**Kick-off: 6 t V-shaped transfer cart**

A builder of large round vessels moves them between stations by crane, and the crane is the bottleneck. He needs a trackless, battery-driven transfer cart with a V-shaped cut-out. It drives round a station's column, the station lowers the vessel on to the deck, and the cart takes it away. We expect to build 20 a year.

**Load and stations (fixed)**
- 6,000 kg, centred over the column. It rests on a base ring 2.6 m across. A hub 1.6 m across hangs 75 mm below the ring.
- The column is 1.0 m across and stands on the floor. Keep 80 mm clear of it when docked. The driver may arrive 0.8 m off line.
- The deck is flat, 450 mm above the floor.

**Cart**
- No more than 4.2 m long and 4.7 m wide, to fit its parking bay.
- No more than 3.6 t empty, so that the hall crane can lift it.
- At least 12 m/min loaded. It must turn on the spot from rest under full load.
- 4 hours of driving on a charge; recharged within 10 hours from 230 V.
- The operator walks beside it. A stop can be reached from either side, and halts the cart within 0.2 m. A dead cart can be towed.

**Floor**
- Indoor, dry, level concrete with friction up to 0.8, and dips of up to 15 mm under one wheel.

**Cost and shop**
- Works cost: 35,000 euros.
- We are a plate and welding works with a small machine shop. Our laser's table takes 3.0 x 1.5 m, and no machine here takes the frame once it is welded.

---

Sizes are in mm; x runs from the closed side to the mouth.

**1. A cut-out that catches the column and still carries the ring**

The approach needs a mouth of at least 1,000 + 2 x 800 = 2,600. A parallel slot that wide would let the 2,600 ring fall through. A slot just wide enough for the hub, say 1,700, leaves only 350 each side of the column. So the sides taper: mouth 2,990, depth 2,800, a nose of R600, then R3,300 and a straight flank at 13 degrees.

The load's centre sits at x 1,750, half the deck's length. There the flanks are 884 from it and the nose edge 1,050. The hub (radius 800) clears by 84, and the ring (radius 1,300) overlaps the deck by 416 and 250.

**2. A spine that passes under the hub**

The open mouth means that the spine alone holds the arms level. A full-height girder would have to stop short of the hub at x 950. I lower its top to a shelf 92 below the deck, so the box runs on to x 1,154. The hub passes 17 above it, and the column stands 96 in front.

- **Spine:** half the load, 29.4 kN, bearing 0.9 m inside its wheels gives 26.5 kN m. Over 0.30 m of depth that is 88 kN, on 417 x 7.94 of lower flange between its openings: 27 MPa.
- **Arm:** 29.4 kN in mid-span gives 29.4 x 2.46 / 4 = 18 kN m. Over 0.39 m that is 46 kN, on 280 x 7.94: 21 MPa.
- **Deck rim:** it overhangs its kerb by 55. With half the load on the very edge, over the 715 in front of a battery, it bears 41 N per mm, and the 9.53 plate sees 149 MPa.

Mild steel S235 is enough. In spine and arms, twist with one wheel in a dip adds most: an estimated 110 MPa, still to be tested.

**3. Turning on the spot without tearing at the floor**

The cart weighs 3.2 t, so 9.2 t gross: about 2.4 t on each driven wheel at the spine and 2.2 t at each arm tip. The wheelbase is 2,460 and the track 3,600.

- Fixed tip wheels would scrub sideways: 2 x 21.8 kN x 0.8 x 2.46 m = 86 kN m, or 3,600 N m at each driven wheel. Four steered drives would avoid that, but double the drive cost.
- I choose two driven wheels and two free casters with 120 trail.
- A single caster tyre 180 wide has a mean scrub radius of 45. With about 8 kN m for rolling and the driven tyres' scrub, a spin would then ask some 1,740 N m a wheel.
- Twin tyres 90 wide roll round each other and halve that radius to 22.5. Tyres and swivel ring take 3.6 kN sideways at each caster. 2 x 3.6 x 2.46 + 8 = 26 kN m, or about 1,090 N m a wheel. Reversing a spin flips both casters through the line to its centre, 3.0 m away: 2 x 3.6 x 3.0 + 8 = 30 kN m, or about 1,230 N m.

**4. A drive that gives 1,230 N m but carries no cart weight in its gearbox**

A 1.5 kW, 48 V motor gives 9.5 N m at 1,500 rpm. Through 94 : 1 at 94% that is 840 N m at 16 rpm, or 15 m/min. The controller's 60 A limit gives 1,440 N m; the reducer bears 1,550.

The wheel has its own shaft in two spherical roller bearings, and the reducer hangs on the shaft's end. A torque arm 199 long holds it with 7.2 kN at peak torque. That force bends the shaft where it steps down to 50: 7.2 kN x 207 = 1.5 kN m, or about 120 MPa. At 3.5 t on the wheel the shaft bends with 17.2 kN x 132 = 2.3 kN m: 118 MPa on the 58 core under the hub's keyway. The arm's pull adds up to 0.9 kN m there, which makes 167 MPa. Peak torque gives 83 MPa on the 44.5 core in the reducer. Hence 42CrMo4. The shaft's steps are drawn sharp: they need fillets, and fatigue there and at the keyways must be worked out before release.

**5. Four wheels on an uneven floor**

The driven wheels are fixed and the casters sprung, each on two polyurethane springs of 1 kN/mm with 14 of travel. I estimate that a dip shifts 1 kN per 1.7 of depth. At 15, the lighter driven wheel keeps 23.5 - 8.8 = 14.7 kN. The springs give 1.0 of that 1.7; without them it would keep about 2 kN and slip. I size the parts for a dip of 20: about 3.5 t on a driven wheel (tyre rated 4.7 t) and 3.4 t on a caster (4.4 t).

**6. A battery that comes out below the deck**

Rolling takes 9,200 x 9.81 x 0.03 = 2.7 kN, or 203 N m a wheel and about 17 A in all. Sealed lead-acid cells of 250 Ah, used to 80%, give 50 A for 4 hours; the rest is for starts, spins and ageing. Lithium would save weight, but the mass limit doesn't need it and the cost aim speaks against it.

The 24 cells sit in two trays at the arm roots. Hatches in the deck would lie partly under the ring, so each tray slides out into the cut-out, behind a bolted cover. Gas leaves under the deck's rim.

**7. Accuracy without machining the frame**

- The wheel seats are milled before welding. Dowels and a chamfered channel lead the housings in, and the bearings align themselves.
- The torque arm's bush can slide 6 each way on its pin.
- A 1.52 shim, left out or doubled, levels each caster.
- The deck is four plates, with seams at the centreline and x 1,450, to suit the laser.

**8. Control, cables and grease**

The control box hangs on the closed side. Four side buttons, the door's button, the pendant and, when it is selected, the radio act on a safety relay, which drops the contactor and the spring-applied brakes. Six obstacle sensors bar only moves toward the obstacle. One handle releases both brakes for towing. The lifting eyes alone would give a rigid bar no hold, so a towing eye stands out from the closed side. It is 80 wide and 19.05 thick, takes a pin of 25, and runs in over the spine's lower flange to the rear web. Rolling and crosswise casters ask 2.7 + 2 x 3.6 = 9.9 kN. Even pulled sideways, 50 out from the side plate, that bends the eye with 0.5 kN m: 24 MPa.

In the closed side, a screwed cover of 270 x 180 sits in front of each junction box. If the boxes were reached only from below, a fitter would have to work under a raised 3.2 t cart.

Battery leads are 35 mm², motor leads 3 x 10 mm². They cross the ribs in rubber grommets; a steel conduit takes the leads to each tip. Steel tubes bring grease from nipples in the lifting recesses.

**Making, at 20 carts a year**
- Frame: laser-cut plate, mostly 7.94, MIG-welded, then painted. Kerbs are rolled flat bar.
- Wheel cores (40 driven and 80 caster a year): sand-cast steel with 3 degrees of draft, then turned. Solid bar would mean cutting most of it away.
- Bearing housings: sand-cast ductile iron, 2 degrees of draft, bored and milled.
- Shafts and axles: turned 42CrMo4. Sleeves and covers: turned C45.
- Caster forks: S355 plate. The slots are milled in loose legs, which are welded on a gauge bar; the crown is milled last.
- Trays and box: laser-cut and bent sheet.
- Bought: tyres, bearings, slewing rings, springs, motors, reducers, brakes, cells, charger, switchgear.

**Assembly and service**
1. Weld the deck face down; add kerbs, shelf, webs and ribs, then ledges, beams and seats.
2. Close with walls, side plates, towing eye and lower flanges; tap, ream and paint.
3. Fit grommets, junction boxes and their covers, lamps and buttons.
4. Bolt up the drive sets, then the casters, from below.
5. Slide in the trays; fit charger and fuses through the nose openings.
6. Hang and wire the box.

**Check against the brief**
- 6 t load: met on paper for frame and tyres; not shown for drive shafts (fatigue) and caster axles (bending), both to be worked out; caster forks, slewing rings and welds are still to be tested.
- Ring, hub, column: met when docked on centre; 17 under the hub, 96 to the column against 80. The driver may overrun by only 16, so each station needs a wheel stop or floor mark, which isn't in the model yet.
- Approach: met, 995 each side at the mouth against 800.
- Deck 450: met, empty. The casters' springs give 7.5 under load; the buyer must be asked whether his stations allow that.
- Size: met, 3.75 x 4.24 m over switches and sensors, against 4.2 x 4.7.
- Mass: met by estimate, 3.2 t against 3.6; to be weighed.
- Speed: met, 15 m/min against 12.
- Loaded spin: met on paper, at worst 1,230 against 1,440 N m. It exceeds the rated 840, so it must stay brief.
- Dips of 15: to be tested. At 20 the grip left for a spin is barely enough.
- 4 hours: met on paper. Recharge: 200 Ah / 35 A = 5.7 hours plus the final stage; to be tested.
- Stop within 0.2 m: to be tested. Two brakes, each giving 1,500 N m at its wheel, stop 9.2 t from 15 m/min in about 14; the rotors' inertia and the relay's delay come on top.
- Stops on both sides: met, two buttons a side.
- Towing: met on paper. One handle frees both brakes, and a rigid bar is pinned to the towing eye; a bar 60 wide can swing 40 degrees toward the control box. Its pull, 2.7 kN for rolling, up to 2 x 3.6 = 7.2 kN to swing crosswise casters round, and the drag of reducers and motors turned from the wheels, is to be tested. The tow must keep to 15 m/min, as faster wheels overspeed the motors, whose voltage can then wreck the controllers.
- Cost: not costed; parts and hours must be added up against the 35,000 euros before release. Lead-acid cells, two drives, free casters and bought tyres serve it.

Weak spots: a spin sweeps a radius of 3.7 m.
- The side sensors see nothing nearer than 0.3 m, so a swinging arm could crush someone close by. This need is missed. Before release, both arms need pressure-sensitive edges outside, at the tip and in the cut-out that act on the safety relay, within the 0.23 m a side that the bay's width leaves and clear of the 800 a side that the approach needs; their give must exceed the stopping travel, which is to be tested first, as it sets their depth. The model doesn't have these edges yet.

design.py (build123d, millimetres) builds the pieces and their assembly, and ends with product, the parts list, where each made piece names the folder of its shop programs. Its other words: bodies: what moves as one, the first standing still; joins: how the copies of a body hold; joints: a tree, each at 0 in the pose drawn; after: joints that move first; holds_by: the pair that keeps a setting, or hand, or load; stops: copies that meet at the end of a range; loops: pins that close a linkage; couples: gears, screws, belts and cables; rolls: how it runs on the floor; springs: their two ends; cables: drawn only; order: each copy with the way it comes from, and how far; show: about six seconds of the product at work; comes_out: pulls right out; along: threaded on before the wire is fixed; carries: the load of its use; yearly: how many are made in a year; spec: the ratings, loads, sizes and flows of such a product; drives: what moves each axis; tools: tool points with their payload; unit: two parts of one bought reducer or screw. Part 1 of 5:

FILE: design.py
"""Trackless 6 t transfer cart with a V-shaped cut-out: two driven wheels at the spine, two sprung casters at the arm tips."""

from functools import cache
from math import asin, atan, cos, degrees, hypot, pi, radians, sin, sqrt, tan

from build123d import *


# Stock plate
T_SHEET, T_TRAY, T_SKIRT, T_BAR, T_WEB, T_DECK, T_BEAM, T_LEG, T_SEAT, T_CROWN = 1.52, 3.04, 4.76, 6.35, 7.94, 9.53, 12.7, 15.88, 19.05, 25.4
ROOT_GAP = 0.1  # of welded seams along curved edges
LAND = 12  # a plate runs on so far past a fillet weld
LEAD_IN = 0.5
CLEARANCE_HOLE = {3: 3.4, 4: 4.5, 5: 5.5, 6: 6.6, 8: 9, 10: 11, 12: 13.5, 16: 17.5}
PITCH = {3: 0.5, 4: 0.7, 5: 0.8, 6: 1, 8: 1.25, 10: 1.5, 12: 1.75, 16: 2}
WASHER_T = {8: 1.6, 10: 2, 12: 2.5, 16: 3}

# Body: x from the closed side to the mouth, y to the left
RIGHT, LEFT = SIDES = (-1, 1)
HAND = {1: "right", 2: "left"}
LENGTH, HALF_WIDTH, DECK_Z, CLEARANCE = 3500, 2100, 450, 50
OVERHANG, CORNER_R, TIP_R = 12, 60, 15
UNDER_Z, FLANGE_Z = DECK_Z - T_DECK, CLEARANCE + T_WEB
SIDE_Y, TIP_X = HALF_WIDTH - OVERHANG, LENGTH - OVERHANG
DECK_SEAM_X, SIDE_SEAM_X = 1450, 900  # weld seams that keep each plate on the laser's table

# Cut-out: a round nose, a wide arc and a straight flank
NOSE_X, NOSE_R, BLEND_ANGLE, FLANK_R, FLARE = 700, 600, 43, 3300, 13
KERB_SETBACK, KERB_T, KERB_H, LEDGE_SETBACK = 55, 7.938, 82.55, 75
SHELF_Z, SHELF_HALF = UNDER_Z - KERB_H, 780
WALL_TOP = SHELF_Z - T_WEB
WALL_SEAM_RUN, WALL_SEAM_GAP, STRAP_W = 505, 10, 70

# Covers and vents in the cut-out
JAMB_W, JAMB_SCREW_PITCH, HATCH_PLAY = 40, 110, 1.5
SERVICE_OPENING, SERVICE_COVER, SERVICE_SCREW_PITCH = (340, 160), (400, 220), (180, 190)
GAS_HOLE_D, GAS_ROW_PITCH, GAS_SLOPES = 25, 44, range(26, 36)  # 98 cm2 a battery bay

# Lifting recesses
LIFT_X, LIFT_Y, LIFT_D = (1150, 2400), 1905, 200
CUP_D, CUP_WALL, CUP_H = 215.9, 7.938, 150  # stock tube
EYE_SINK, EYE_BAR, EYE_SLOT = 4, 35, (120, 70)

# Beams and ribs
REAR_WEB_X, MIDDLE_WEB_X, NOSE_WEB_X = 280, 600, LIFT_X[0]
ROOT_Y, SPINE_RIB_Y = 1200, (-600, 0, 600)
OUTER_FACE_Y = LIFT_Y + CUP_D / 2 + ROOT_GAP
BATTERY_RIB_X, CASTER_BAY = sum(LIFT_X) / 2, 610
WINDOW_H, WINDOW_R, VENT_Z, VENT_D, VENT_PITCH = 160, 40, 155, 110, 230
PORT, PORT_X, PORT_Y, PORT_Z = (130, 56), 150, 1290, 258
LEAD_HOLE_D, HAND_HOLE_D, HAND_HOLE_AT = 32, 100, (420, 378)
LEAD_Z, WEB_LEAD_Y, NOSE_LEAD_Y, RIB_LEAD_X = 90, 90, (930, 880), (1040, 1095)  # the battery's leads: the link between the trays first, then the fused one
PORT_RIM, GROMMET_LIP, STAND_Y, STAND_HOLES = 20, 0.8, (-660, -260, 0, 600), ((77, 205), (60, 368))
HATCH_X, HATCH_MARGIN, DRIVER_HOLE_D = (50, 250), 70, 50
CONDUIT_D, CONDUIT_WALL, CONDUIT_Z, CONDUIT_STUB, CONDUIT_BUSH = 25.4, 2, 290, 20, (28, 6, 15, 11, 1)  # the bush: flange, its thickness, plug length, bore, squeeze
CLIP_W, CLIP_WALL, CLIP_FOOT_T, CLIP_REACH = 13, 2.5, 2, 18  # DIN 3016; the screw stands CLIP_REACH from the cable
BATTERY_LEAD_D, MAINS_LEAD_D, LEAD_D = 11, 8, 5
FLOOR_CLIP_X, TAP_LEAD_Y, MAINS_CLIP_AT, STOP_CLIP_AT, TIP_CLIP_Y = 850, (135, 175), (650, 400), (1980, 340), 1890

# Wheels
# Loaded, a driven tyre bears 2.4 t and a caster 2.2 t. A dip under one wheel shifts 1 kN for each 1.7 of its depth, most of which the casters' springs give:
# at 20, the lighter driven wheel keeps the 1.16 t that a spin needs, the other bears 3.5 t, and the heavier caster 3.4 t.
AXLE_X, WHEELBASE, HALF_TRACK, CASTER_Y = 500, 2460, 1800, 1713
TYRE_D, TYRE_W, CORE_D, TYRE_PRESS = 300, 190, 250, 0.3
RIM_D = CORE_D + TYRE_PRESS
AXLE_Z, CASTER_X = TYRE_D / 2, AXLE_X + WHEELBASE
RIM_T, HUB_D, HUB_L, DISC_T, CORE_DRAFT, CAST_FILLET, CAST_STOCK = 14, 135, 96, (36, 26), 3, 8, 3

# Drive set, its stations measured outward from the wheel's middle
HUB_BORE, COLLAR_D, JOURNAL_D, REDUCER_BORE = 65, 75, 60, 50
PRESS, HARD_PRESS, DOWEL_PRESS, SLIP = 0.03, 0.08, 0.02, 0.03
BEARING_D, BEARING_W = 110, 28  # 22212
SEAL_D, SEAL_W, SEAL_PRESS, SEAL_LIP, SEAL_THROAT, SHOULDER_D = 95, 10, 0.3, 3, 78, 100
HUB_SLEEVE_L, SLEEVE_L, SLEEVE_BORE, SPIGOT_L = 70, 40, 60.1, 5.8
BEARING_AT = HUB_L / 2 + HUB_SLEEVE_L
HOUSING_AT, HOUSING_W, HOUSING_D, HOUSING_WEB, HOUSING_DRAFT, NECK_FILLET = 102, 50, 160, 24, 2, 5
FOOT_RISE, FOOT_L, FOOT_T, FOOT_W, FOOT_BOLT_X, SPOT_D, SPOT_DEPTH, NECK_W = 160, 280, 28, 46, 115, 34, 2, (140, 176)
FOOT_LEAD, FOOT_PLAY, DOWEL, DOWEL_HOLE = 1, 0.5, (12, 30), (12.5, 20, 16.5)  # the hole's diameter, depth and countersink
COVER_D, COVER_T, COVER_CAP, COVER_FLOOR, COVER_CIRCLE, COVER_TAP = 155, 13, (116, 18), 6, 135, 16
UNION_TAP, UNION_L, GREASE_TUBE_D, GREASE_LANE_Z, NIPPLE_AT, NIPPLE_TAIL = 10, 14, 6, 245, 55, 20  # a tube leads from each housing to a nipple in the nearest lifting recess
GREASE_OUTLET_D, GREASE_OUTLET_AT = 9, (0, -44)  # spent grease leaves away from the tyre: low in the end cover, and under the cover seal's lip, which points outward
LOCKNUT_D, LOCKNUT_W, THREAD_PITCH, RELIEF_D, RELIEF_W, STUB_L = 80, 13, 2, 57, 4, 15  # M60 x 2
HUB_KEY, REDUCER_KEY, MOTOR_KEY, BRAKE_KEY = (18, 11, 80, 7), (14, 9, 160, 5.5), (8, 7, 40, 4), (6, 6, 18, 3.5)  # DIN 6885 A: width, height, length, depth in the shaft
KEY_PLAY = 0.3
HOLLOW_D, HOLLOW_L, SHAFT_SHORT, END_TAP, END_WASHER_D = 70, 210, 3, 36, 68
REDUCER_AT = -(BEARING_AT + BEARING_W + SLEEVE_L + HOLLOW_L / 2)
SHAFT_ENDS = (REDUCER_AT - HOLLOW_L / 2 + SHAFT_SHORT, BEARING_AT + BEARING_W + STUB_L)
CASE_X, CASE_Y, CASE_W, CASE_WALL, INPUT_RISE, MOTOR_FACE_X, RATIO = (-100, 160), (-100, 140), 190, 18, 10, 190, 94
BEVEL_D, PINION_D, QUILL_D, QUILL_BEARING = 150, 40, 45, (75, -36, -20)
FLANGE_D, FLANGE_T, PILOT_D, PILOT_L, FLANGE_CIRCLE, FLANGE_HOLE, MOTOR_SHAFT = 200, 12, 130, 3.5, 165, 12, (24, 50)  # IEC B5, frame 90
STATOR_D, STATOR_L, FIN_H, ROTOR_D, TAIL_D, TAIL_L = 140, 250, 9, 80, 20, 85
TERMINAL_BOX, MOTOR_GLAND_Z = (80, 90, 105), (88, 126)
BRAKE_D, BRAKE_L, BRAKE_CIRCLE, FRICTION_D, FRICTION_T, BRAKE_HUB_L, AIR_GAP = 127, 50, 112, 95, 8, 22, 0.3
YOKE_Z, YOKE, YOKE_PIN, LEVER_D, LEVER_R, LEVER_SWING = 22, (65, 71, 12), 8, 8, 180, 6  # the brake's hand release; YOKE: inner and outer radius, width
FAN_D, FAN_W, COWL_D, COWL_L, COWL_LAP, COWL_T = 140, 22, STATOR_D + 2 * FIN_H, 115, 15, 1.5
ARM_CIRCLE, ARM_BOLTS, ARM_HUB_D, ARM_BORE, ARM_EYE, ARM_EYE_D, BUSH_D, BUSH_L = 115, 8, 150, 80, (-165, 112), 68, 40, 40
ARM_AT = REDUCER_AT - CASE_W / 2 - T_BEAM / 2
SEAT_SIZE, SEAT_RECESS, WHEEL_BEAM_X = (350, 320), 3, 150
TORQUE_LUG, TORQUE_HOLE, TORQUE_PIN_L, BUSH_FLOAT = (100, 112), 16, 90, 6  # the bush slides on its pin, so the welded clevis needs no close size
CLEVIS_GAP = BUSH_L + 2 * BUSH_FLOAT
SEAT_Z = AXLE_Z + FOOT_RISE - SEAT_RECESS

# Caster
# Its twin wheels roll round each other as it swivels. Under 6 t, on a floor of friction 0.8, a spin from rest asks about 1100 N m of each drive.
# The axle slides in the fork's legs under two springs of 1 kN/mm. They hold the empty cart against the keepers, and give 7.5 under 6 t.
TRAIL, PIN_D, COLLAR_L, FORK_PLAY, CASTER_WELL = 120, 45, 16, 1, 576
PIN_FLATS, FLAT_CUTTER, SLOT_PLAY, SLOT_R, CASTER_TRAVEL = 36, 19.05, 0.4, 6, 14
SPRING_D, SPRING_BORE, SPRING_FREE, SPRING_FITTED, SPRING_Y = 80, 21, 100, 97, 168
SPRING_SEAT_D, SPRING_SEAT_FOOT, SPRING_SEAT_RIM, SPRING_SEAT_H, SPRING_PAD = 88.9, (40, 5), 10, 27, 44
IDLER_TYRE_W, IDLER_HUB_L = 90, 80
TWIN_PITCH = IDLER_HUB_L + COLLAR_L
FORK_GAP = 2 * TWIN_PITCH + COLLAR_L + FORK_PLAY
IDLER_D, IDLER_W, SPACER_D, SPACER_BORE = 100, 25, 56, 45.2  # 6309
IDLER_SEAT_D, IDLER_SHOULDER_D, IDLER_AT = IDLER_D - PRESS, 88, IDLER_HUB_L / 2 - IDLER_W
SPRING_Z = AXLE_Z + PIN_FLATS / 2 + SPRING_SEAT_H
CROWN_Z, CROWN_X, CROWN_HALF, CROWN_EAR = SPRING_Z + SPRING_FITTED + SPRING_SEAT_H, (-178, 135), 133, 32
CROWN_BORE, CROWN_HOLDS, LEG_TOP_X, LEG_FOOT_W = 100, (230, 160), 125, 104
RING_BORE, RING_RACE, RING_D, RING_H, RING_STEP, RING_CIRCLES, RING_SCREWS, RING_RECESS = 143, 196, 249, 34, 6, (165, 227), 8, 2
RING_Z, RING_PLAY = CROWN_Z + T_CROWN - RING_RECESS, 0.2
PLATE_Z, PLATE_SIZE, PLATE_BORE, PLATE_BOLTS, PLATE_SINK = RING_Z + RING_H + RING_STEP - RING_RECESS, (450, 300), 194, (400, 250), (18, 10.5)
CASTER_SEAT_Z, CASTER_SEAT, CASTER_BEAM_Z = PLATE_Z + T_SEAT + T_SHEET, (460, 320), 360
CASTER_BEAM_Y = (CASTER_SEAT[1] + T_BEAM) / 2  # the seat is set on packers between the beams, and takes a 6 fillet along each, beside the caster's plate
KEEPER, KEEPER_BOLTS = (100, 30), 70  # DIN 15058
KEEPER_Z = AXLE_Z - PIN_D / 2 - KEEPER[1] / 2

# Battery
# Each tray is drawn out into the cut-out, on to a low pallet truck, with about 500 N.
CELL, CELL_GRID, POST_X, POST_D, POST_H = (142, 208, 210), (3, 4), 32, 20, 20
LINK_EYE, CELL_LINK_BOW, ROW_LINK_BOW = (28, 14, 23), 12, 20  # the eye: diameter, height and hollow; each bow holds 6 of spare length
PACKER, PACKER_GAP = (400, 130, 12), 8  # they grip cells from 2 under to 2 over their size
TRAY_X, TRAY_Y, TRAY_PLAY = (NOSE_WEB_X + BATTERY_RIB_X) / 2, 1500, 3
TRAY_W, TRAY_L = CELL[0] * CELL_GRID[0] + 2 * PACKER_GAP, CELL[1] * CELL_GRID[1] + 2 * PACKER_GAP
CLAMP_W, PAD_T, PAD_SQUEEZE = 19.05, 6, 2
TRAY_H, TRAY_LIP, TRAY_BEND_R = T_TRAY + CELL[2] + PAD_T - PAD_SQUEEZE, 30, 4
TRAY_GRIP, TRAY_GRIP_SLOT = (180, 58), (120, 28)
BEARER, BEARER_X, BEARER_NOSE, BEARER_SCREW_PITCH, BEARER_SINK = (40, 900, 8), 150, 45, 380, 1  # BEARER_NOSE: the angle of its lead-in
GUIDE, GUIDE_LEAD, GUIDE_TAP = (25.4, 700, 50.8), 3, 26
TRAY_Z = FLANGE_Z + BEARER[2]
POST_Z = TRAY_Z + T_TRAY + CELL[2] + POST_H
CLAMP_BOLT_X = TRAY_W / 2 + T_TRAY + TRAY_LIP - 13
LUG_L, LUG_BARREL, TERMINAL_WASHER = 40, 14, (14, 1.6, 1.5)  # the washers: diameter, the flat one's and the spring's thickness
CONNECTOR, CONNECTOR_LAP, CONNECTOR_HOLES, CONNECTOR_Z, POLE_PITCH, TRAY_STUD_L = (53, 80, 25.4), 31, 28.6, 265, 26, 35  # SB 175
FUSE_BOX, FUSE_BOX_HOLES, FUSE_BOX_TAP_Z, GLAND_L = (80, 160, 75), (60, 180), 60, 12

# Control box; on it u runs to the right and v up as the operator sees it, w toward him
BOX_AT, BOX_W, BOX_H, BOX_DEPTH, BOX_BEND_R = (-25, -450, 240), 500, 420, 167, 2
DOOR_PLAY, DOOR_LIP, CORNER_GAP = 1.5, 22, 0.2
GASKET_T, GASKET_W, GASKET_LOBE, STANDOFF_L = 10, 12, 11, 10  # the standoffs stop the door with the gasket squeezed by 30%
DOOR_W = BOX_DEPTH - T_TRAY + STANDOFF_L + T_SHEET
DOOR_SIZE = (BOX_W + 2 * (DOOR_PLAY + T_SHEET), BOX_H + 2 * (DOOR_PLAY + T_SHEET))
CONTROL_ROW_V, CONTROL_ROW_U, SIGNAL_ROW_V, SIGNAL_ROW_U = 65, [-130 + 55 * k for k in range(5)], 115, (-100, -20)
HINGE_D, HINGE_L, HINGE_PIN, HINGE_V = 12, 30, 6, (-160, 160)
DOOR_SCREW_V, CORNER_SCREW_U, DOOR_SCREW_L = -172, 239, 10
DOOR_SCREWS = [(0, DOOR_SCREW_V), *((CORNER_SCREW_U, v) for v in HINGE_V)]
HINGE_REACH, DOOR_SWING = 6.5, 100
HINGE_U, HINGE_W = -DOOR_SIZE[0] / 2 - HINGE_REACH, DOOR_W - DOOR_LIP + 4
STAY_V, STAY_ON_DOOR, STAY_IN_CASE, STAY_W, STAY_T, STAY_PIN, STAY_SCREWS = -150, (-110, 158), (-10, 150), 16, 3, 6, 26  # its pins as (u, w)
RECEIVER, RECEIVER_V, RECEIVER_W, RECEIVER_SCREWS = (140, 150, 110), 130, 88, 100
CONVERTER, CONVERTER_W, CONVERTER_PITCH = (150, 60, 28), 107, 67  # hangs inside the near wall by three screws
OPENING, PANEL, PANEL_V = (456, 350), (450, 344), 15
BOX_BOLTS, BOSS_D, BOSS_TAP = (416, 306), 30, 22
DUCT, DUCT_V = (304.8, 50.8, 4.762), -115
STAND_OFF = OVERHANG - BOX_AT[0]
PANEL_W = T_SHEET + T_DECK

# Switchgear on the mounting plate
CONTROLLER_U, CONTROLLER_V, CONTROLLER, CONTROLLER_HOLES = (135, 15), 80, (112, 160), (88, 144)
PLUS_POST, MINUS_POST, HALL_SOCKET, COMMAND_SOCKET = (-30, 45), (42, -10), (-30, 18), (14, 18)
PHASE_POST, PHASE_PITCH, PHASE_LUG_L, PHASE_BARREL = (-4, -50), 24, 30, 9
SWITCH_U, CONTACTOR_V, FUSE_V, SWITCH_POSTS, SWITCH_HOLES = -72, 105, -5, 40, 84
BASE_T, GEAR_H, STUD_H, BUS_W = 5, 40, 50, 18
SAFETY_AT, SAFETY, SAFETY_HOLES = (-165, -55), (112, 60, 45), 100
FUSE_BLOCK_AT, FUSE_BLOCK_W, FUSE_BLOCK_HOLES = (-35, -48), 36, 60
BOARD_AT, BOARD, BOARD_LIFT, HEADER_H = (-162, 72), (116, 160, 1.6), 8, 10
BOARD_HOLES = [(x, y) for x in (-53, 53) for y in (-75, 0, 75)]
BOARD_PLUGS = {"safety": (-32, -72), "pendant": (-2, -72), "charger": (22, -72), "release": (37, -72), "left corner": (50, -52), "right corner": (50, -21), "contactor": (50, 17),
               "left drive": (50, 45), "right drive": (30, 72), "supply": (6, 72), "radio": (-24, 72), "door": (-50, 35)}
STRIP_AT, STRIP, STRIP_STUDS, STRIP_PITCH, WELD_STUD_L = (-20, 10), (264, 22, 16), 280, 11, 12
LOOM_D, BOND_D, BOND_STEP, CLIP_H, CLIP_V = 9, 4, 10, 28, (80, -140)
LOOP_U, LOOP_V = -110, (-20, -95)  # the loom's slack for the door's swing
CHARGER_AT, CHARGER, CHARGER_HOLES, CHARGER_GLAND_PITCH, EARTH_AT = (300, 210), (300, 130, 85), (280, 100), 25, (260, 112)
JUNCTION_AT, JUNCTION, JUNCTION_HOLES = (1700, 350), (160, 90, 55), 108
INNER_GLANDS = {"trunk": (22, 28), "brake": (-22, 28)}  # on the junction box's ends: above its middle, and off the rib
OUTER_GLANDS = {"tip stop": (-30, 39), "tip sensor": (-30, 17), "side sensor": (-10, 39), "stop": (-10, 17), "sensor": (10, 39), "display": (10, 17), "lamp": (30, 39), "spare": (30, 17)}

# Fittings on the side plates: (y, z) on the end faces, (x, z) on the sides
PANEL_HOLE, BARREL_D, BARREL_L, BARREL_PITCH, NUT_D, NUT_H = 22.5, 22, 30, 1.5, 30, 7  # IEC 60947-5-1, 22 mm
LAMP_AT, LAMP_D, LAMP_H, SENSOR_AT, SENSOR = (1942, 402), 70, 50, (1942, 315), (84, 30, 24)
STOP_AT, STOP_D = ((360, 397), (3368, 339)), 40  # repeated on the left side
DISPLAY_AT, DISPLAY, DISPLAY_WINDOW, DISPLAY_SCREWS = (215, 369), (120, 66, 4), (92, 50), 108
SIDE_SENSOR_AT = (3300, 402)  # in a case like the display's; repeated on the left side
NAME_AT, NAME_PLATE, NAME_SCREWS = (1832, 303), (340, 66), (324, 50)
REFLECTOR_Y, REFLECTOR_W, REFLECTOR_T = 1460, 170, 0.3
JUNCTION_COVER_AT, JUNCTION_OPENING, JUNCTION_COVER, JUNCTION_COVER_PITCH = (1700, 345), (230, 140), (270, 180), (250, 160)
TOW_EYE_W, TOW_HOLE_D, TOW_REACH = 80, 27, 50  # for a pin of 25, which stands TOW_REACH out from the closed side
PENDANT_SOCKET_AT, SOCKET_FLANGE = (110, 408), 5
INLET_AT, INLET_L = (170, 125), 65
TIP_SENSOR_AT = (1800, 315)
ISOLATOR_AT, ISOLATOR, ISOLATOR_FLANGE, ISOLATOR_SCREWS, ISOLATOR_POSTS, ISOLATOR_POST_H = (-105, 205), (62, 48), (76, 4), 60, 30, 10  # beside the box
RELEASE_AT, RELEASE_L, RELEASE_STROKE, RELEASE_STEM = (80, 330), 90, 20, 8  # the brakes' hand release
PENDANT_AT, PENDANT_TURN, PENDANT, PENDANT_TAIL, PLUG_L = (195, -5), 46, (240, 62, 48), 35, 44
COIL_AT, COIL_R, HANDSET_AT, HANDSET = (290, -145), 100, (125, -225), (46, 110, 24)


# ---------------------------------------------------------------- outlines

def on_arc(centre, radius, slope):
    """The point of the cut-out's edge at which it runs at that angle to x."""
    return centre[0] - radius * sin(radians(slope)), centre[1] + radius * cos(radians(slope))


def on_flank(setback, run):
    x, y = on_arc(FLANK_CENTRE, FLANK_R + setback, FLARE)
    return x + run * cos(radians(FLARE)), y + run * sin(radians(FLARE))


def run_to_tip(setback):
    return (TIP_X - T_SKIRT - on_flank(setback, 0)[0]) / cos(radians(FLARE))


def edge_y(x, setback):
    x0, y0 = on_flank(setback, 0)
    return y0 + (x - x0) * tan(radians(FLARE)) if x > x0 else FLANK_CENTRE[1] + sqrt((FLANK_R + setback) ** 2 - (x - FLANK_CENTRE[0]) ** 2)


def wall_slope(x, setback, run=0):
    """The slope on the wide arc whose tangent reaches x after that run."""
    radius = FLANK_R + setback
    return degrees(asin((FLANK_CENTRE[0] - x) / hypot(radius, run)) + atan(run / radius))


def on_wall(setback, slope, run=0, side=LEFT):
    """A plane that looks into the cut-out, so far along the wide arc's tangent."""
    (x, y), way = on_arc(FLANK_CENTRE, FLANK_R + setback, slope), Vector(1, 0).rotate(Axis.Z, side * slope)
    return Plane(Vector(x, side * y) + way * run, x_dir=way * side, z_dir=way.rotate(Axis.Z, -90 * side))


NOSE_CENTRE = (NOSE_X + NOSE_R, 0)
FLANK_CENTRE = on_arc(NOSE_CENTRE, NOSE_R - FLANK_R, BLEND_ANGLE)
NOSE_FACE_X = NOSE_WEB_X + T_WEB / 2
WALL_BACK = OVERHANG + T_WEB
WALL_START, WALL_Z = wall_slope(BATTERY_RIB_X - T_WEB / 2, WALL_BACK), (FLANGE_Z + WALL_TOP) / 2
JAMB_SLOPES = {-1: wall_slope(NOSE_FACE_X + ROOT_GAP, WALL_BACK + T_WEB, -JAMB_W), 1: wall_slope(BATTERY_RIB_X - T_WEB / 2 - 4 * ROOT_GAP, WALL_BACK + T_WEB / 2, JAMB_W)}  # at the nose web, at the rib
TIP_WALL_L = run_to_tip(OVERHANG) - WALL_SEAM_RUN - WALL_SEAM_GAP
TIP_INNER_Y = edge_y(TIP_X - T_SKIRT, OVERHANG)
CASTER_RIB_X, TIP_RIB_X = CASTER_X - CASTER_BAY / 2, CASTER_X + CASTER_BAY / 2
RIB_START_Y, RIB_END_Y = ROOT_Y + T_WEB / 2, OUTER_FACE_Y + T_WEB + LAND


@cache
def cutout(setback, run=LENGTH, start=90):
    """The left half of the cut-out, widened by setback, from the slope start to so far along the straight flank."""
    blend = on_arc(FLANK_CENTRE, FLANK_R + setback, min(start, BLEND_ANGLE))
    first = on_arc(NOSE_CENTRE, NOSE_R + setback, start) if start > BLEND_ANGLE else blend
    closing = NOSE_CENTRE if start > BLEND_ANGLE else FLANK_CENTRE
    with BuildSketch() as outline:
        with BuildLine():
            if start > BLEND_ANGLE:
                RadiusArc(first, blend, NOSE_R + setback)
            RadiusArc(blend, on_flank(setback, 0), FLANK_R + setback)
            Polyline(on_flank(setback, 0), on_flank(setback, run), on_flank(-FLANK_R, run), closing, first)
        make_face()
    return outline.sketch


def panel(x0, x1, y0, y1, radius=0):
    with BuildSketch() as outline:
        with Locations(((x0 + x1) / 2, (y0 + y1) / 2)):
            RectangleRounded(x1 - x0, y1 - y0, radius) if radius else Rectangle(x1 - x0, y1 - y0)
    return outline.sketch


def nearest(builder, *points):
    return [builder.vertices().sort_by_distance((*point, 0))[0] for point in points]


def mouth(builder, diameter):
    """The round edges of that size, from the lowest up."""
    return builder.edges().filter_by(GeomType.CIRCLE).filter_by(lambda edge: abs(2 * edge.radius - diameter) < 0.01).sort_by(Axis.Z)


def folded(points, thickness, radii):
    """The section of a sheet whose middle runs through points, with square bends of these inside radii."""
    points = [Vector(point) for point in points]
    normals = [Vector(0, 0, 1).cross(b - a).normalized() * thickness / 2 for a, b in zip(points, points[1:])]
    shifts = [normals[0], *(a + b for a, b in zip(normals, normals[1:])), normals[-1]]
    with BuildSketch() as section:
        Polygon(*(p - s for p, s in zip(points, shifts)), *(p + s for p, s in zip(points[::-1], shifts[::-1])), align=None)
        for k, radius in enumerate(radii, 1):
            inward = shifts[k] * (1 if normals[k - 1].cross(normals[k]).Z > 0 else -1)
            fillet(section.vertices().sort_by_distance(points[k] - inward)[0], radius + thickness)
            fillet(section.vertices().sort_by_distance(points[k] + inward)[0], radius)
    return section.sketch


def half_section(*points):
    """A profile of (radius, z) to revolve about Z."""
    with BuildSketch(Plane.XZ) as section:
        Polygon(*points, align=None)
    return section.sketch


def grid(size, centre=(0, 0)):
    """The corners of a rectangle, or the ends of a line."""
    across, up = ((-side / 2, side / 2) if side else (0,) for side in size)
    return [(centre[0] + x, centre[1] + y) for x in across for y in up]


def circle(diameter, count, start=0):
    return [(diameter / 2 * cos(radians(start + 360 * k / count)), diameter / 2 * sin(radians(start + 360 * k / count))) for k in range(count)]


def holes(points, diameter, plane=Plane.XY):
    with BuildSketch(plane) as pattern:
        with Locations(*points):
            Circle(diameter / 2)
    return pattern.sketch


def on_rear(u, v):
    """(y, z) of a point of the control box."""
    return BOX_AT[1] - u, BOX_AT[2] + v


BASE = (Align.CENTER, Align.CENTER, Align.MIN)
HUNG = (Align.CENTER, Align.CENTER, Align.MAX)


# ---------------------------------------------------------------- deck, side plates and cut-out wall

def make_spine_deck():
    with BuildPart() as deck:
        with BuildSketch() as plan:
            add(panel(0, DECK_SEAM_X, 0, HALF_WIDTH))
            fillet(nearest(plan, (0, HALF_WIDTH)), CORNER_R + OVERHANG)
            add(cutout(0), mode=Mode.SUBTRACT)
            add(holes([(LIFT_X[0], LIFT_Y)], LIFT_D), mode=Mode.SUBTRACT)
        extrude(amount=T_DECK / 2, both=True)
    return deck.part


def make_arm_deck():
    with BuildPart() as deck:
        with BuildSketch() as plan:
            add(panel(DECK_SEAM_X, LENGTH, 0, HALF_WIDTH))
            add(cutout(0), mode=Mode.SUBTRACT)
            fillet(nearest(plan, (LENGTH, HALF_WIDTH), (LENGTH, edge_y(LENGTH, 0))), TIP_R)
            add(holes([(LIFT_X[1], LIFT_Y)], LIFT_D), mode=Mode.SUBTRACT)
        extrude(amount=T_DECK / 2, both=True)
    return deck.part


REAR_PATH = [(OVERHANG + T_SKIRT / 2, 0), (OVERHANG + T_SKIRT / 2, SIDE_Y - T_SKIRT / 2), (SIDE_SEAM_X, SIDE_Y - T_SKIRT / 2)]
DISPLAY_TAPS, SENSOR_TAPS = (grid((DISPLAY_SCREWS, 0), centre) for centre in (DISPLAY_AT, SIDE_SENSOR_AT))
NAME_TAPS, ISOLATOR_TAPS = grid(NAME_SCREWS, NAME_AT), grid((ISOLATOR_SCREWS, ISOLATOR_SCREWS), ISOLATOR_AT)
DUCT_BORE = (DUCT[0] - 2 * DUCT[2], DUCT[1] - 2 * DUCT[2])


def window(centre, size, radius, plane=Plane.XY):
    with BuildSketch(plane) as opening:
        with Locations(centre):
            RectangleRounded(*size, radius)
    return opening.sketch


def rear_skirt():
    """Half of the closed side and the rounded corner, on the left."""
    with BuildPart() as skirt:
        with BuildSketch(Plane.XY.offset(CLEARANCE)):
            add(folded(REAR_PATH, T_SKIRT, [CORNER_R - T_SKIRT]))
        extrude(amount=UNDER_Z - CLEARANCE)
        extrude(holes([LAMP_AT, SENSOR_AT], PANEL_HOLE, Plane.YZ.offset(OVERHANG)), T_SKIRT, mode=Mode.SUBTRACT)
        extrude(holes([STOP_AT[0]], PANEL_HOLE, Plane.XZ.offset(-SIDE_Y)), T_SKIRT, mode=Mode.SUBTRACT)
        extrude(window(JUNCTION_COVER_AT, JUNCTION_OPENING, LAND, Plane.YZ.offset(OVERHANG)), T_SKIRT, mode=Mode.SUBTRACT)
        extrude(holes(grid(JUNCTION_COVER_PITCH, JUNCTION_COVER_AT), 4, Plane.YZ.offset(OVERHANG)), T_SKIRT, mode=Mode.SUBTRACT)
        with BuildSketch(Plane.YZ.offset(OVERHANG)):  # a notch, open below, for the towing eye
            add(panel(-TOW_EYE_W / 2 - ROOT_GAP, TOW_EYE_W / 2 + ROOT_GAP, 0, FLANGE_Z + T_SEAT))
        extrude(amount=T_SKIRT, mode=Mode.SUBTRACT)
    return skirt.part


def make_left_rear_skirt():
    with BuildPart() as skirt:
        add(rear_skirt())
        extrude(holes([PENDANT_SOCKET_AT, INLET_AT, RELEASE_AT], PANEL_HOLE, Plane.YZ.offset(OVERHANG)), T_SKIRT, mode=Mode.SUBTRACT)
    return skirt.part


def make_right_rear_skirt():
    rear, side = Plane.YZ.offset(OVERHANG), Plane.XZ.offset(SIDE_Y)
    with BuildPart() as skirt:
        mirror(rear_skirt(), Plane.XZ)
        extrude(window(on_rear(0, DUCT_V), DUCT_BORE, DUCT[2], rear), T_SKIRT, mode=Mode.SUBTRACT)  # cable way to the box
        extrude(holes([ISOLATOR_AT], ISOLATOR[0] + 1, rear), T_SKIRT, mode=Mode.SUBTRACT)
        extrude(holes(ISOLATOR_TAPS, 4, rear), T_SKIRT, mode=Mode.SUBTRACT)
        extrude(window(DISPLAY_AT, DISPLAY_WINDOW, 3, side), -T_SKIRT, mode=Mode.SUBTRACT)
        extrude(holes(DISPLAY_TAPS, 4, side), -T_SKIRT, mode=Mode.SUBTRACT)
    return skirt.part


def make_left_side_skirt():
    with BuildPart() as skirt:
        with BuildSketch():
            add(panel(SIDE_SEAM_X, TIP_X, CLEARANCE, UNDER_Z))
            add(holes([STOP_AT[1]], PANEL_HOLE), mode=Mode.SUBTRACT)
            add(window(SIDE_SENSOR_AT, DISPLAY_WINDOW, 3), mode=Mode.SUBTRACT)
            add(holes(SENSOR_TAPS, 4), mode=Mode.SUBTRACT)
        extrude(amount=T_SKIRT / 2, both=True)
    return skirt.part


def make_right_side_skirt():
    with BuildPart() as skirt:
        add(make_left_side_skirt())
        extrude(holes(NAME_TAPS, 4), T_SKIRT, both=True, mode=Mode.SUBTRACT)
    return skirt.part


def make_tip_skirt():
    with BuildPart() as skirt:
        with BuildSketch():
            add(panel(TIP_INNER_Y, SIDE_Y - T_SKIRT, CLEARANCE, UNDER_Z))
            add(holes([TIP_SENSOR_AT], PANEL_HOLE), mode=Mode.SUBTRACT)
        extrude(amount=T_SKIRT / 2, both=True)
    return skirt.part


def make_curved_wall():
    with BuildPart() as wall:
        with BuildSketch():
            add(cutout(WALL_BACK, WALL_SEAM_RUN, WALL_START))
            add(cutout(OVERHANG, WALL_SEAM_RUN, WALL_START), mode=Mode.SUBTRACT)
        extrude(amount=(WALL_TOP - CLEARANCE) / 2, both=True)
    return wall.part


JAMB_TAPS = [(0, k * JAMB_SCREW_PITCH) for k in (-1, 0, 1)]
SERVICE_SCREWS = [(k * SERVICE_SCREW_PITCH[0], way * SERVICE_SCREW_PITCH[1] / 2) for k in (-1, 0, 1) for way in (-1, 1)]


def make_battery_cover():
    """Continues the curved wall between nose web and battery rib; its flat ends lie on the jambs"""
    with BuildPart() as cover:
        with BuildSketch():
            with BuildLine():
                ends = []
                for setback in (OVERHANG, WALL_BACK):
                    (start, first), (end, second) = ([on_wall(setback, slope, way * run).origin for run in (JAMB_W - 2 * HATCH_PLAY, 0)] for way, slope in JAMB_SLOPES.items())
                    Line(start, first)
                    RadiusArc(first, second, FLANK_R + setback)
                    Line(second, end)
                    ends.append((start, end))
                for front, back in zip(*ends):
                    Line(front, back)
            make_face()
        extrude(amount=(WALL_TOP - FLANGE_Z) / 2 - HATCH_PLAY, both=True)
        for way, slope in JAMB_SLOPES.items():
            extrude(holes(JAMB_TAPS, CLEARANCE_HOLE[8], on_wall(WALL_BACK, slope, way * JAMB_W / 2)), T_WEB, mode=Mode.SUBTRACT)
    return cover.part


def make_cover_jamb():
    """Stands behind each end of the battery's cover"""
    with BuildPart() as jamb:
        with BuildSketch():
            Rectangle(JAMB_W, WALL_TOP - FLANGE_Z)
            add(holes(JAMB_TAPS, 8), mode=Mode.SUBTRACT)
        extrude(amount=-T_WEB)
    return jamb.part


def make_service_cover():
    """Shuts the nose web before a tray's fuses and, on the left, the charger"""
    with BuildPart() as cover:
        with BuildSketch():
            RectangleRounded(*SERVICE_COVER, LAND)
            add(holes(SERVICE_SCREWS, CLEARANCE_HOLE[8]), mode=Mode.SUBTRACT)
        extrude(amount=T_SKIRT)
    return cover.part


def make_tip_wall():
    with BuildPart() as wall:
        extrude(panel(0, TIP_WALL_L, CLEARANCE, WALL_TOP), T_WEB / 2, both=True)
    return wall.part


def make_seam_strap():
    """Bridges the open seam of the wall from behind"""
    with BuildPart() as strap:
        extrude(panel(-STRAP_W / 2, STRAP_W / 2, FLANGE_Z + LAND, WALL_TOP - LAND, 5), T_WEB / 2, both=True)
    return strap.part


GAS_HOLES, GAS_FACES = grid((0, GAS_ROW_PITCH)), [on_wall(KERB_SETBACK, slope) for slope in GAS_SLOPES]


def make_kerb():
    """Flat bar on edge, which carries the deck's rim on the ledge."""
    run = run_to_tip(KERB_SETBACK)
    with BuildPart() as kerb:
        with BuildSketch():
            add(cutout(KERB_SETBACK + KERB_T, run))
            add(cutout(KERB_SETBACK, run), mode=Mode.SUBTRACT)
        extrude(amount=KERB_H / 2, both=True)
        for face in GAS_FACES:  # the battery's gas leaves here, under the deck's rim, where no load can cover it
            extrude(holes(GAS_HOLES, GAS_HOLE_D, face), 2 * KERB_T, both=True, mode=Mode.SUBTRACT)
    return kerb.part


def make_ledge():
    with BuildPart() as ledge:
        with BuildSketch():
            add(cutout(LEDGE_SETBACK))
            add(cutout(OVERHANG), mode=Mode.SUBTRACT)
            add(panel(NOSE_FACE_X, TIP_X - T_SKIRT, 0, HALF_WIDTH), mode=Mode.INTERSECT)
        extrude(amount=T_WEB / 2, both=True)
    return ledge.part


def make_shelf():
    with BuildPart() as shelf:
        extrude(panel(MIDDLE_WEB_X + T_WEB / 2, NOSE_FACE_X, -SHELF_HALF, SHELF_HALF), T_WEB / 2, both=True)
    return shelf.part


def make_lifting_cup():
    with BuildPart() as cup:
        with BuildSketch():
            Circle(CUP_D / 2)
            Circle(CUP_D / 2 - CUP_WALL, mode=Mode.SUBTRACT)
        extrude(amount=CUP_H)
    return cup.part


NIPPLE_TAPS = grid((0, 2 * NIPPLE_AT), (-NIPPLE_AT, 0))


def make_cup_floor():
    with BuildPart() as floor:
        with BuildSketch():
            Circle(CUP_D / 2 - CUP_WALL - ROOT_GAP)
            add(holes(grid((CUP_D / 2, 0)), 12), mode=Mode.SUBTRACT)  # drains
            add(holes(NIPPLE_TAPS, 10), mode=Mode.SUBTRACT)  # for the grease nipples; in the arms' recesses they stay open
        extrude(amount=T_WEB / 2, both=True)
    return floor.part


def make_lifting_eye():
    half, top = sqrt((CUP_D / 2 - CUP_WALL) ** 2 - (T_SEAT / 2) ** 2) - ROOT_GAP, CUP_H + T_DECK - EYE_SINK
    with BuildPart() as eye:
        with BuildSketch() as outline:
            add(panel(-half, half, T_WEB, top))
            chamfer(outline.vertices().group_by(Axis.Y)[-1], T_DECK)
            with Locations((0, top - EYE_BAR - EYE_SLOT[1] / 2)):
                SlotOverall(*EYE_SLOT, mode=Mode.SUBTRACT)
        extrude(amount=T_SEAT / 2, both=True)
    return eye.part


def make_towing_eye():
    """Lies on the spine's lower flange and ends at the rear web, so that the pull goes into the spine."""
    pin_x, half = OVERHANG - TOW_REACH, TOW_EYE_W / 2
    with BuildPart() as eye:
        with BuildSketch() as outline:
            add(panel(pin_x - half, REAR_WEB_X - T_WEB / 2, -half, half))
            fillet(nearest(outline, (pin_x - half, -half), (pin_x - half, half)), 2 * LAND)
            add(holes([(pin_x, 0)], TOW_HOLE_D), mode=Mode.SUBTRACT)
        extrude(amount=T_SEAT / 2, both=True)
    return eye.part


def make_junction_cover():
    """Shuts the closed side before a junction box"""
    with BuildPart() as cover:
        with BuildSketch():
            RectangleRounded(*JUNCTION_COVER, LAND)
            add(holes(grid(JUNCTION_COVER_PITCH), CLEARANCE_HOLE[4]), mode=Mode.SUBTRACT)
        extrude(amount=T_TRAY)
    return cover.part


def make_name_plate():
    with BuildPart() as plate:
        with BuildSketch():
            RectangleRounded(*NAME_PLATE, 3)
            add(holes(grid(NAME_SCREWS), CLEARANCE_HOLE[4]), mode=Mode.SUBTRACT)
        extrude(amount=T_SHEET)
    return plate.part


def make_reflector():
    with BuildPart() as film:
        Box(REFLECTOR_W, UNDER_Z - CLEARANCE - 2, REFLECTOR_T, align=BASE)
    return film.part


# ---------------------------------------------------------------- control box

def pan(width, height, depth):
    """A tray of sheet, its floor on z = 0, with four walls that meet corner to corner; the welds that close the corners aren't drawn"""
    bend, t = BOX_BEND_R + T_SHEET, T_SHEET
    with BuildPart() as tray:
        for plane, across, along in ((Plane.XZ, width, height), (Plane.YZ, height, width)):
            x = (across - t) / 2
            with BuildSketch(plane):
                add(folded([(-x, depth), (-x, t / 2), (x, t / 2), (x, depth)], t, [BOX_BEND_R] * 2))
            extrude(amount=along / 2 - bend, both=True)
            with BuildSketch(plane):
                with Locations(*grid((2 * x, 0), (0, (bend + depth) / 2))):
                    Rectangle(t, depth - bend)
            extrude(amount=along / 2 - t - CORNER_GAP, both=True)
    return tray.part


RECEIVER_HOLES, RECEIVER_LEAD_D = grid((RECEIVER_SCREWS, 0), (RECEIVER_V, RECEIVER_W)), 16
DOOR_HOLES = [(u, CONTROL_ROW_V) for u in CONTROL_ROW_U] + [(u, SIGNAL_ROW_V) for u in SIGNAL_ROW_U]
CONVERTER_TAPS = [(k * CONVERTER_PITCH, 0) for k in (-1, 0, 1)]
STAY_BASE_V = STAY_V - STAY_W / 2  # the middle of the stay's shoe, under its link


def make_box_body():
    with BuildPart() as body:
        add(pan(BOX_W, BOX_H, BOX_DEPTH))
        extrude(window((0, DUCT_V), DUCT_BORE, DUCT[2]), T_SHEET, mode=Mode.SUBTRACT)
        extrude(holes(grid(BOX_BOLTS, (0, PANEL_V)), CLEARANCE_HOLE[10]), T_SHEET, mode=Mode.SUBTRACT)
        wall = Plane.YZ.offset(-BOX_W / 2)
        extrude(holes(RECEIVER_HOLES, CLEARANCE_HOLE[5], wall), T_SHEET, mode=Mode.SUBTRACT)
        extrude(holes([(RECEIVER_V, RECEIVER_W)], RECEIVER_LEAD_D, wall), T_SHEET, mode=Mode.SUBTRACT)
        extrude(holes([(v, CONVERTER_W) for v, _ in CONVERTER_TAPS], CLEARANCE_HOLE[4], wall.offset(BOX_W)), -T_SHEET, mode=Mode.SUBTRACT)
        extrude(holes(grid((STAY_SCREWS, 0), STAY_IN_CASE), CLEARANCE_HOLE[4], Plane.XZ.offset(BOX_H / 2)), -T_SHEET, mode=Mode.SUBTRACT)
    return body.part


def make_box_door():
    """Its face lies on z = 0, its lip points to +z; x is -u."""
    with BuildPart() as door:
        add(pan(*DOOR_SIZE, DOOR_LIP))
        extrude(holes([(-u, v) for u, v in DOOR_HOLES], PANEL_HOLE), T_SHEET, mode=Mode.SUBTRACT)
        extrude(holes([(-u, v) for u, v in DOOR_SCREWS], CLEARANCE_HOLE[6]), T_SHEET, mode=Mode.SUBTRACT)
        extrude(holes(grid((STAY_SCREWS, 0), (-STAY_ON_DOOR[0], STAY_BASE_V)), CLEARANCE_HOLE[4]), T_SHEET, mode=Mode.SUBTRACT)
    return door.part


def make_door_screw():
    with BuildPart() as screw:
        Cylinder(8, 5, align=BASE)
        with BuildSketch(Plane.XZ):
            add(panel(-28, 28, 4, 16, 5))
        extrude(amount=3, both=True)
        Cylinder(3, DOOR_SCREW_L, align=HUNG)
    return screw.part


def stay_reach(swing):
    """From the stay's pin on the door to its pin in the case."""
    hinge = Vector(HINGE_U, HINGE_W)
    return Vector(STAY_IN_CASE) - hinge - (Vector(STAY_ON_DOOR) - hinge).rotate(Axis.Z, swing)


STAY_PLAY = 0.1
SHOE_H, STAY_FOOT_H = DOOR_W - T_SHEET - STAY_ON_DOOR[1], STAY_V + BOX_H / 2 - T_SHEET
STAY_RIVET = [(STAY_PIN / 2, 0), (STAY_PIN / 2, STAY_T + 2 * STAY_PLAY), (STAY_PIN - 1, STAY_T + 2 * STAY_PLAY), (STAY_PIN - 1, STAY_T + 2), (0, STAY_T + 2)]


def make_stay_link():
    """Its eye is at the origin; the slot's far end stops the door."""
    shut, open_ = (stay_reach(swing).length for swing in (0, DOOR_SWING))
    with BuildPart() as link:
        with BuildSketch(Plane.XY.offset(STAY_PLAY)):
            SlotCenterPoint((open_ / 2, 0), (open_, 0), STAY_W)
            Circle((STAY_PIN + STAY_PLAY) / 2, mode=Mode.SUBTRACT)
            SlotCenterPoint(((shut - STAY_PIN + open_) / 2, 0), (open_, 0), STAY_PIN + STAY_PLAY, mode=Mode.SUBTRACT)
        extrude(amount=STAY_T)
    return link.part


def make_stay_foot():
    """A post on the box's floor; the link lies on z = 0."""
    with BuildPart() as foot:
        revolve(half_section((0, -STAY_FOOT_H), (STAY_W / 2, -STAY_FOOT_H), (STAY_W / 2, 0), *STAY_RIVET), Axis.Z)
        with BuildSketch(Plane.XY.offset(-STAY_FOOT_H)):
            RectangleRounded(STAY_SCREWS + 12, STAY_W + 2, 3)
            add(holes(grid((STAY_SCREWS, 0)), 4), mode=Mode.SUBTRACT)
        extrude(amount=BASE_T)
    return foot.part


def make_stay_shoe():
    """The door lies toward -y; the link lies on z = 0."""
    with BuildPart() as shoe:
        revolve(half_section((0, 0), *STAY_RIVET), Axis.Z)
        extrude(panel(-STAY_W / 2, STAY_W / 2, -SHOE_H, STAY_W / 2, 2), -STAY_T)
        with BuildSketch(Plane.XZ.offset(SHOE_H)):
            add(window((0, -STAY_W / 2), (STAY_SCREWS + 12, STAY_W), 3))
            add(holes(grid((STAY_SCREWS, 0), (0, -STAY_W / 2)), 4), mode=Mode.SUBTRACT)
        extrude(amount=-BASE_T)
    return shoe.part


def make_radio_receiver():
    """Its back lies on z = 0."""
    with BuildPart() as case:
        Box(RECEIVER[1], RECEIVER[2], RECEIVER[0], align=BASE)
        fillet(case.edges().filter_by(Axis.Z), 6)
        chamfer(case.edges().group_by(Axis.Z)[-1], 2)
        extrude(holes(grid((RECEIVER_SCREWS, 0)), 5), 14, mode=Mode.SUBTRACT)
        Cylinder(RECEIVER_LEAD_D / 2 - 0.5, 8, align=HUNG)
    return case.part


# ---------------------------------------------------------------- bought fittings; the panel's face is z = 0

def fitting(*head):
    """A head of this (radius, z) profile on an M22 barrel."""
    with BuildPart() as unit:
        revolve(half_section((0, -BARREL_L), (BARREL_D / 2 - 1, -BARREL_L), (BARREL_D / 2, 1 - BARREL_L), (BARREL_D / 2, 0), *head, (0, head[-1][1])), Axis.Z)
    return unit.part


BEZEL = [(14.5, 0), (14.5, 6), (13, 8)]


def make_panel_nut():
    with BuildPart() as nut:
        with BuildSketch():
            RegularPolygon(NUT_D / 2, 8)
            Circle(BARREL_D / 2, mode=Mode.SUBTRACT)
        extrude(amount=NUT_H)
    return nut.part


def make_stop_button():
    with BuildPart() as button:
        add(fitting(*BEZEL, (9, 8), (9, 16), (STOP_D / 2, 19), (STOP_D / 2, 31)))
        fillet(button.edges().group_by(Axis.Z)[-1], 8)
    return button.part


def make_warning_lamp():
    with BuildPart() as lamp:
        add(fitting((LAMP_D / 2, 0), (LAMP_D / 2, 10), (LAMP_D / 2 - 2, 10), (LAMP_D / 2 - 4, LAMP_H)))
        fillet(lamp.edges().group_by(Axis.Z)[-1], 24)
    return lamp.part


def make_pilot_lamp():
    with BuildPart() as lamp:
        add(fitting(*BEZEL, (11, 8), (11, 14)))
        fillet(lamp.edges().group_by(Axis.Z)[-1], 5)
    return lamp.part


def make_turn_switch():
    with BuildPart() as switch:
        add(fitting(*BEZEL, (11, 8), (11, 11)))
        with BuildSketch(Plane.XY.offset(11)):
            SlotOverall(28, 7, rotation=90)
        extrude(amount=14)
    return switch.part


def make_key_switch():
    with BuildPart() as switch:
        add(fitting(*BEZEL, (9, 8), (9, 12)))
        with BuildSketch(Plane.YZ):
            add(panel(-4, 4, 11, 18))
            add(panel(-11, 11, 16, 34, 6))
        extrude(amount=1.5, both=True)
    return switch.part


def make_voltmeter():
    with BuildPart() as meter:
        add(fitting(*BEZEL, (12, 8), (12, 10)))
        with Locations((0, 0, 10)):
            Box(18, 9, 1, mode=Mode.SUBTRACT)
    return meter.part


def make_sounder():
    with BuildPart() as sounder:
        add(fitting(*BEZEL, (12, 8), (12, 12)))
        extrude(holes(circle(12, 6), 3, Plane.XY.offset(12)), -3, mode=Mode.SUBTRACT)
    return sounder.part


def make_obstacle_sensor():
    with BuildPart() as sensor:
        add(fitting((BARREL_D / 2, 1)))
        with BuildSketch():
            SlotOverall(*SENSOR[:2])
        extrude(amount=SENSOR[2])
        chamfer(sensor.edges().group_by(Axis.Z)[-1], 2)
        extrude(holes(grid((SENSOR[0] / 2, 0)), 18, Plane.XY.offset(SENSOR[2])), -2, mode=Mode.SUBTRACT)  # sender and receiver lenses
    return sensor.part

def make_panel_socket():
    with BuildPart() as socket:
        add(fitting((15, 0), (15, SOCKET_FLANGE), (11, SOCKET_FLANGE), (11, 16)))
        with Locations((0, 0, 16)):
            Box(3, BARREL_D, 12, mode=Mode.SUBTRACT)  # keyway
    return socket.part


def make_charge_inlet():
    with BuildPart() as inlet:
        add(make_panel_socket())
        Cylinder(BARREL_D / 2 - 1, INLET_L - GLAND_L, align=HUNG)  # closed hood over the terminals
        Cylinder(BARREL_D / 2 - 2, INLET_L, align=HUNG)  # its cord grip
    return inlet.part


def make_cable_plug():
    """Stands on the socket's flange."""
    with BuildPart() as plug:
        revolve(half_section((11, 0), (15, 0), (15, 16), (12, 18), (12, 34), (7, PLUG_L), (0, PLUG_L), (0, 11), (11, 11)), Axis.Z)
        with Locations((0, 0, 11)):
            Box(2.8, BARREL_D, 5, align=HUNG)  # key
    return plug.part


def make_display():
    with BuildPart() as display:
        with BuildSketch():
            RectangleRounded(*DISPLAY[:2], 4)
            add(holes(grid((DISPLAY_SCREWS, 0)), CLEARANCE_HOLE[4]), mode=Mode.SUBTRACT)
        extrude(amount=DISPLAY[2])
        with BuildSketch():
            RectangleRounded(DISPLAY_WINDOW[0] - 1, DISPLAY_WINDOW[1] - 1, 3)
        extrude(amount=-BARREL_L)
        with Locations((0, 0, DISPLAY[2])):
            Box(DISPLAY_WINDOW[0] - 8, DISPLAY_WINDOW[1] - 6, 1.5, align=HUNG, mode=Mode.SUBTRACT)
    return display.part


def make_side_sensor():
    with BuildPart() as sensor:
        add(make_display())
        extrude(holes(grid((DISPLAY_WINDOW[0] / 2, 0)), 24, Plane.XY.offset(DISPLAY[2])), -2.5, mode=Mode.SUBTRACT)  # sender and receiver lenses
    return sensor.part


ISOLATOR_STUDS, ISOLATOR_BACK = grid((ISOLATOR_POSTS, ISOLATOR_POSTS)), ISOLATOR[1] + ISOLATOR_POST_H


def make_isolator():
    side, thickness = ISOLATOR_FLANGE
    with BuildPart() as switch:
        with BuildSketch():
            RectangleRounded(side, side, 8)
            add(holes(grid((ISOLATOR_SCREWS, ISOLATOR_SCREWS)), CLEARANCE_HOLE[4]), mode=Mode.SUBTRACT)
        extrude(amount=thickness)
        Cylinder(ISOLATOR[0] / 2, ISOLATOR[1], align=HUNG)
        Cylinder(24, 16, align=BASE)
        with BuildSketch(Plane.YZ):  # the handle takes a padlock
            add(panel(-32, 32, 12, 40, 8))
            add(holes([(20, 28)], 8), mode=Mode.SUBTRACT)
        extrude(amount=6, both=True)
        extrude(holes(ISOLATOR_STUDS, 16, Plane.XY.offset(-ISOLATOR[1])), -ISOLATOR_POST_H)
        extrude(holes(ISOLATOR_STUDS, 6, Plane.XY.offset(-ISOLATOR_BACK)), 12, mode=Mode.SUBTRACT)
    return switch.part


RELEASE_YOKE = (16, 6, -50)  # in the handle's body the two wires hang on this disc: diameter, thickness and place


def make_release_body():
    diameter, thickness, z = RELEASE_YOKE
    with BuildPart() as body:
        add(fitting(*BEZEL))
        Cylinder(BARREL_D / 2 - 1, RELEASE_L, align=HUNG)
        with Locations((0, 0, z)):
            Cylinder(diameter / 2 + 0.1, thickness + RELEASE_STROKE, align=BASE, mode=Mode.SUBTRACT)
            Cylinder(RELEASE_STEM / 2 + 0.05, RELEASE_L, align=BASE, mode=Mode.SUBTRACT)
        extrude(holes(grid((0, diameter / 2 + 2)), 3, Plane.XY.offset(z)), -RELEASE_L, mode=Mode.SUBTRACT)
    return body.part


def make_release_handle():
    diameter, thickness, z = RELEASE_YOKE
    with BuildPart() as handle:
        revolve(half_section((0, z), (diameter / 2, z), (diameter / 2, z + thickness), (RELEASE_STEM / 2, z + thickness), (RELEASE_STEM / 2, 34), (0, 34)), Axis.Z)
        with BuildSketch(Plane.XZ):
            add(panel(-35, 35, 32, 48, 7))
        extrude(amount=7, both=True)
    return handle.part


def make_pendant():
    length, width, height = PENDANT
    with BuildPart() as pendant:
        Box(length, width, height, align=BASE)
        fillet(pendant.edges(), 10)
        with BuildSketch(Plane.XY.offset(height)):  # forward, reverse, left, right, creep, and the speed knob
            with Locations((-22, 0)), GridLocations(29, 0, 6, 1):
                Circle(12)
        extrude(amount=5)
        with Locations((length / 2 - 35, 0, height)):  # stop
            Cylinder(15, 14, align=BASE)
        with Locations(Location((length / 2, 0, height / 2), (0, 90, 0))):
            Cone(16, 7, PENDANT_TAIL, align=BASE)
    return pendant.part


def make_radio_handset():
    with BuildPart() as handset:
        Box(*HANDSET, align=BASE)
        fillet(handset.edges(), 6)
        with BuildSketch(Plane.XY.offset(HANDSET[2])):
            with GridLocations(18, 26, 2, 3):
                Circle(6)
        extrude(amount=2)
    return handset.part


# ---------------------------------------------------------------- the frame under the deck

CHARGER_TAPS, JUNCTION_TAPS = grid(CHARGER_HOLES, CHARGER_AT), grid((0, JUNCTION_HOLES), JUNCTION_AT)
BAY_Y = [(a + b) / 2 for a, b in zip((-ROOT_Y, *SPINE_RIB_Y), (*SPINE_RIB_Y, ROOT_Y))]
BAY_W, SERVICE_Y = ROOT_Y - SPINE_RIB_Y[-1], BAY_Y[1:3]
SERVICE_TAPS = [(y + u, WALL_Z + v) for y in SERVICE_Y for u, v in SERVICE_SCREWS]
WEB_LEADS = [*grid((2 * WEB_LEAD_Y, 0), (0, LEAD_Z)), INLET_AT]
NOSE_LEADS, RIB_LEADS = [(side * y, LEAD_Z) for side in SIDES for y in NOSE_LEAD_Y], [(x, LEAD_Z) for x in RIB_LEAD_X]
STOP_CLIP_TAP, TIP_CLIP_TAP = (STOP_CLIP_AT[0], STOP_CLIP_AT[1] + CLIP_REACH), (TIP_CLIP_Y, TIP_SENSOR_AT[1] + CLIP_REACH)
CONDUIT_X, CONDUIT_Y = (REAR_WEB_X - CONDUIT_STUB, TIP_RIB_X + CONDUIT_STUB), OUTER_FACE_Y + T_WEB + CONDUIT_D / 2


def vents(y0, y1):
    """A row of round holes that lets the air of battery and motors through."""
    count = int((y1 - y0) // VENT_PITCH)
    return holes([((y0 + y1) / 2 + VENT_PITCH * (k - (count - 1) / 2), VENT_Z) for k in range(count)], VENT_D)


def port(centre):
    with BuildSketch() as opening:
        with Locations((centre, PORT_Z)):
            SlotOverall(*PORT)
    return opening.sketch


def cross_plate(y0, y1):
    with BuildSketch() as outline:
        add(panel(y0, y1, FLANGE_Z, UNDER_Z))
        add(vents(y0, y1), mode=Mode.SUBTRACT)
    return outline.sketch


def arm_rib(x, end=OUTER_FACE_Y):
    """From the back of the cut-out wall to the outer beam, stepped to carry the ledge and to back the kerb."""
    start = edge_y(x + T_WEB / 2, WALL_BACK) + ROOT_GAP
    with BuildSketch() as outline:
        add(cross_plate(start, end))
        for setback, top in ((LEDGE_SETBACK + LAND / 2, SHELF_Z + T_BAR), (KERB_SETBACK + KERB_T, UNDER_Z)):
            add(panel(start, edge_y(x + T_WEB / 2, setback) + ROOT_GAP, WALL_TOP, top), mode=Mode.SUBTRACT)
    return outline.sketch


def cup_notch():
    return panel(LIFT_Y - CUP_D / 2 - ROOT_GAP, OUTER_FACE_Y, UNDER_Z - CUP_H, UNDER_Z)


def conduit_notch():
    return window((CONDUIT_Y, CONDUIT_Z), (CONDUIT_D + 2 * ROOT_GAP, CONDUIT_D + 2), 2)


def spine_web():
    with BuildSketch() as outline:
        add(panel(T_WEB / 2 - ROOT_Y, ROOT_Y - T_WEB / 2, FLANGE_Z, UNDER_Z))
        for side in SIDES:
            add(vents(*sorted((side * VENT_PITCH, side * 5 * VENT_PITCH))), mode=Mode.SUBTRACT)
        add(holes(WEB_LEADS, LEAD_HOLE_D), mode=Mode.SUBTRACT)
    return outline.sketch


def make_rear_web():
    with BuildPart() as web:
        extrude(spine_web(), T_WEB / 2, both=True)
    return web.part


def make_middle_web():
    with BuildPart() as web:
        with BuildSketch():
            add(spine_web())
            add(holes(CHARGER_TAPS + [EARTH_AT], 6), mode=Mode.SUBTRACT)
        extrude(amount=T_WEB / 2, both=True)
    return web.part
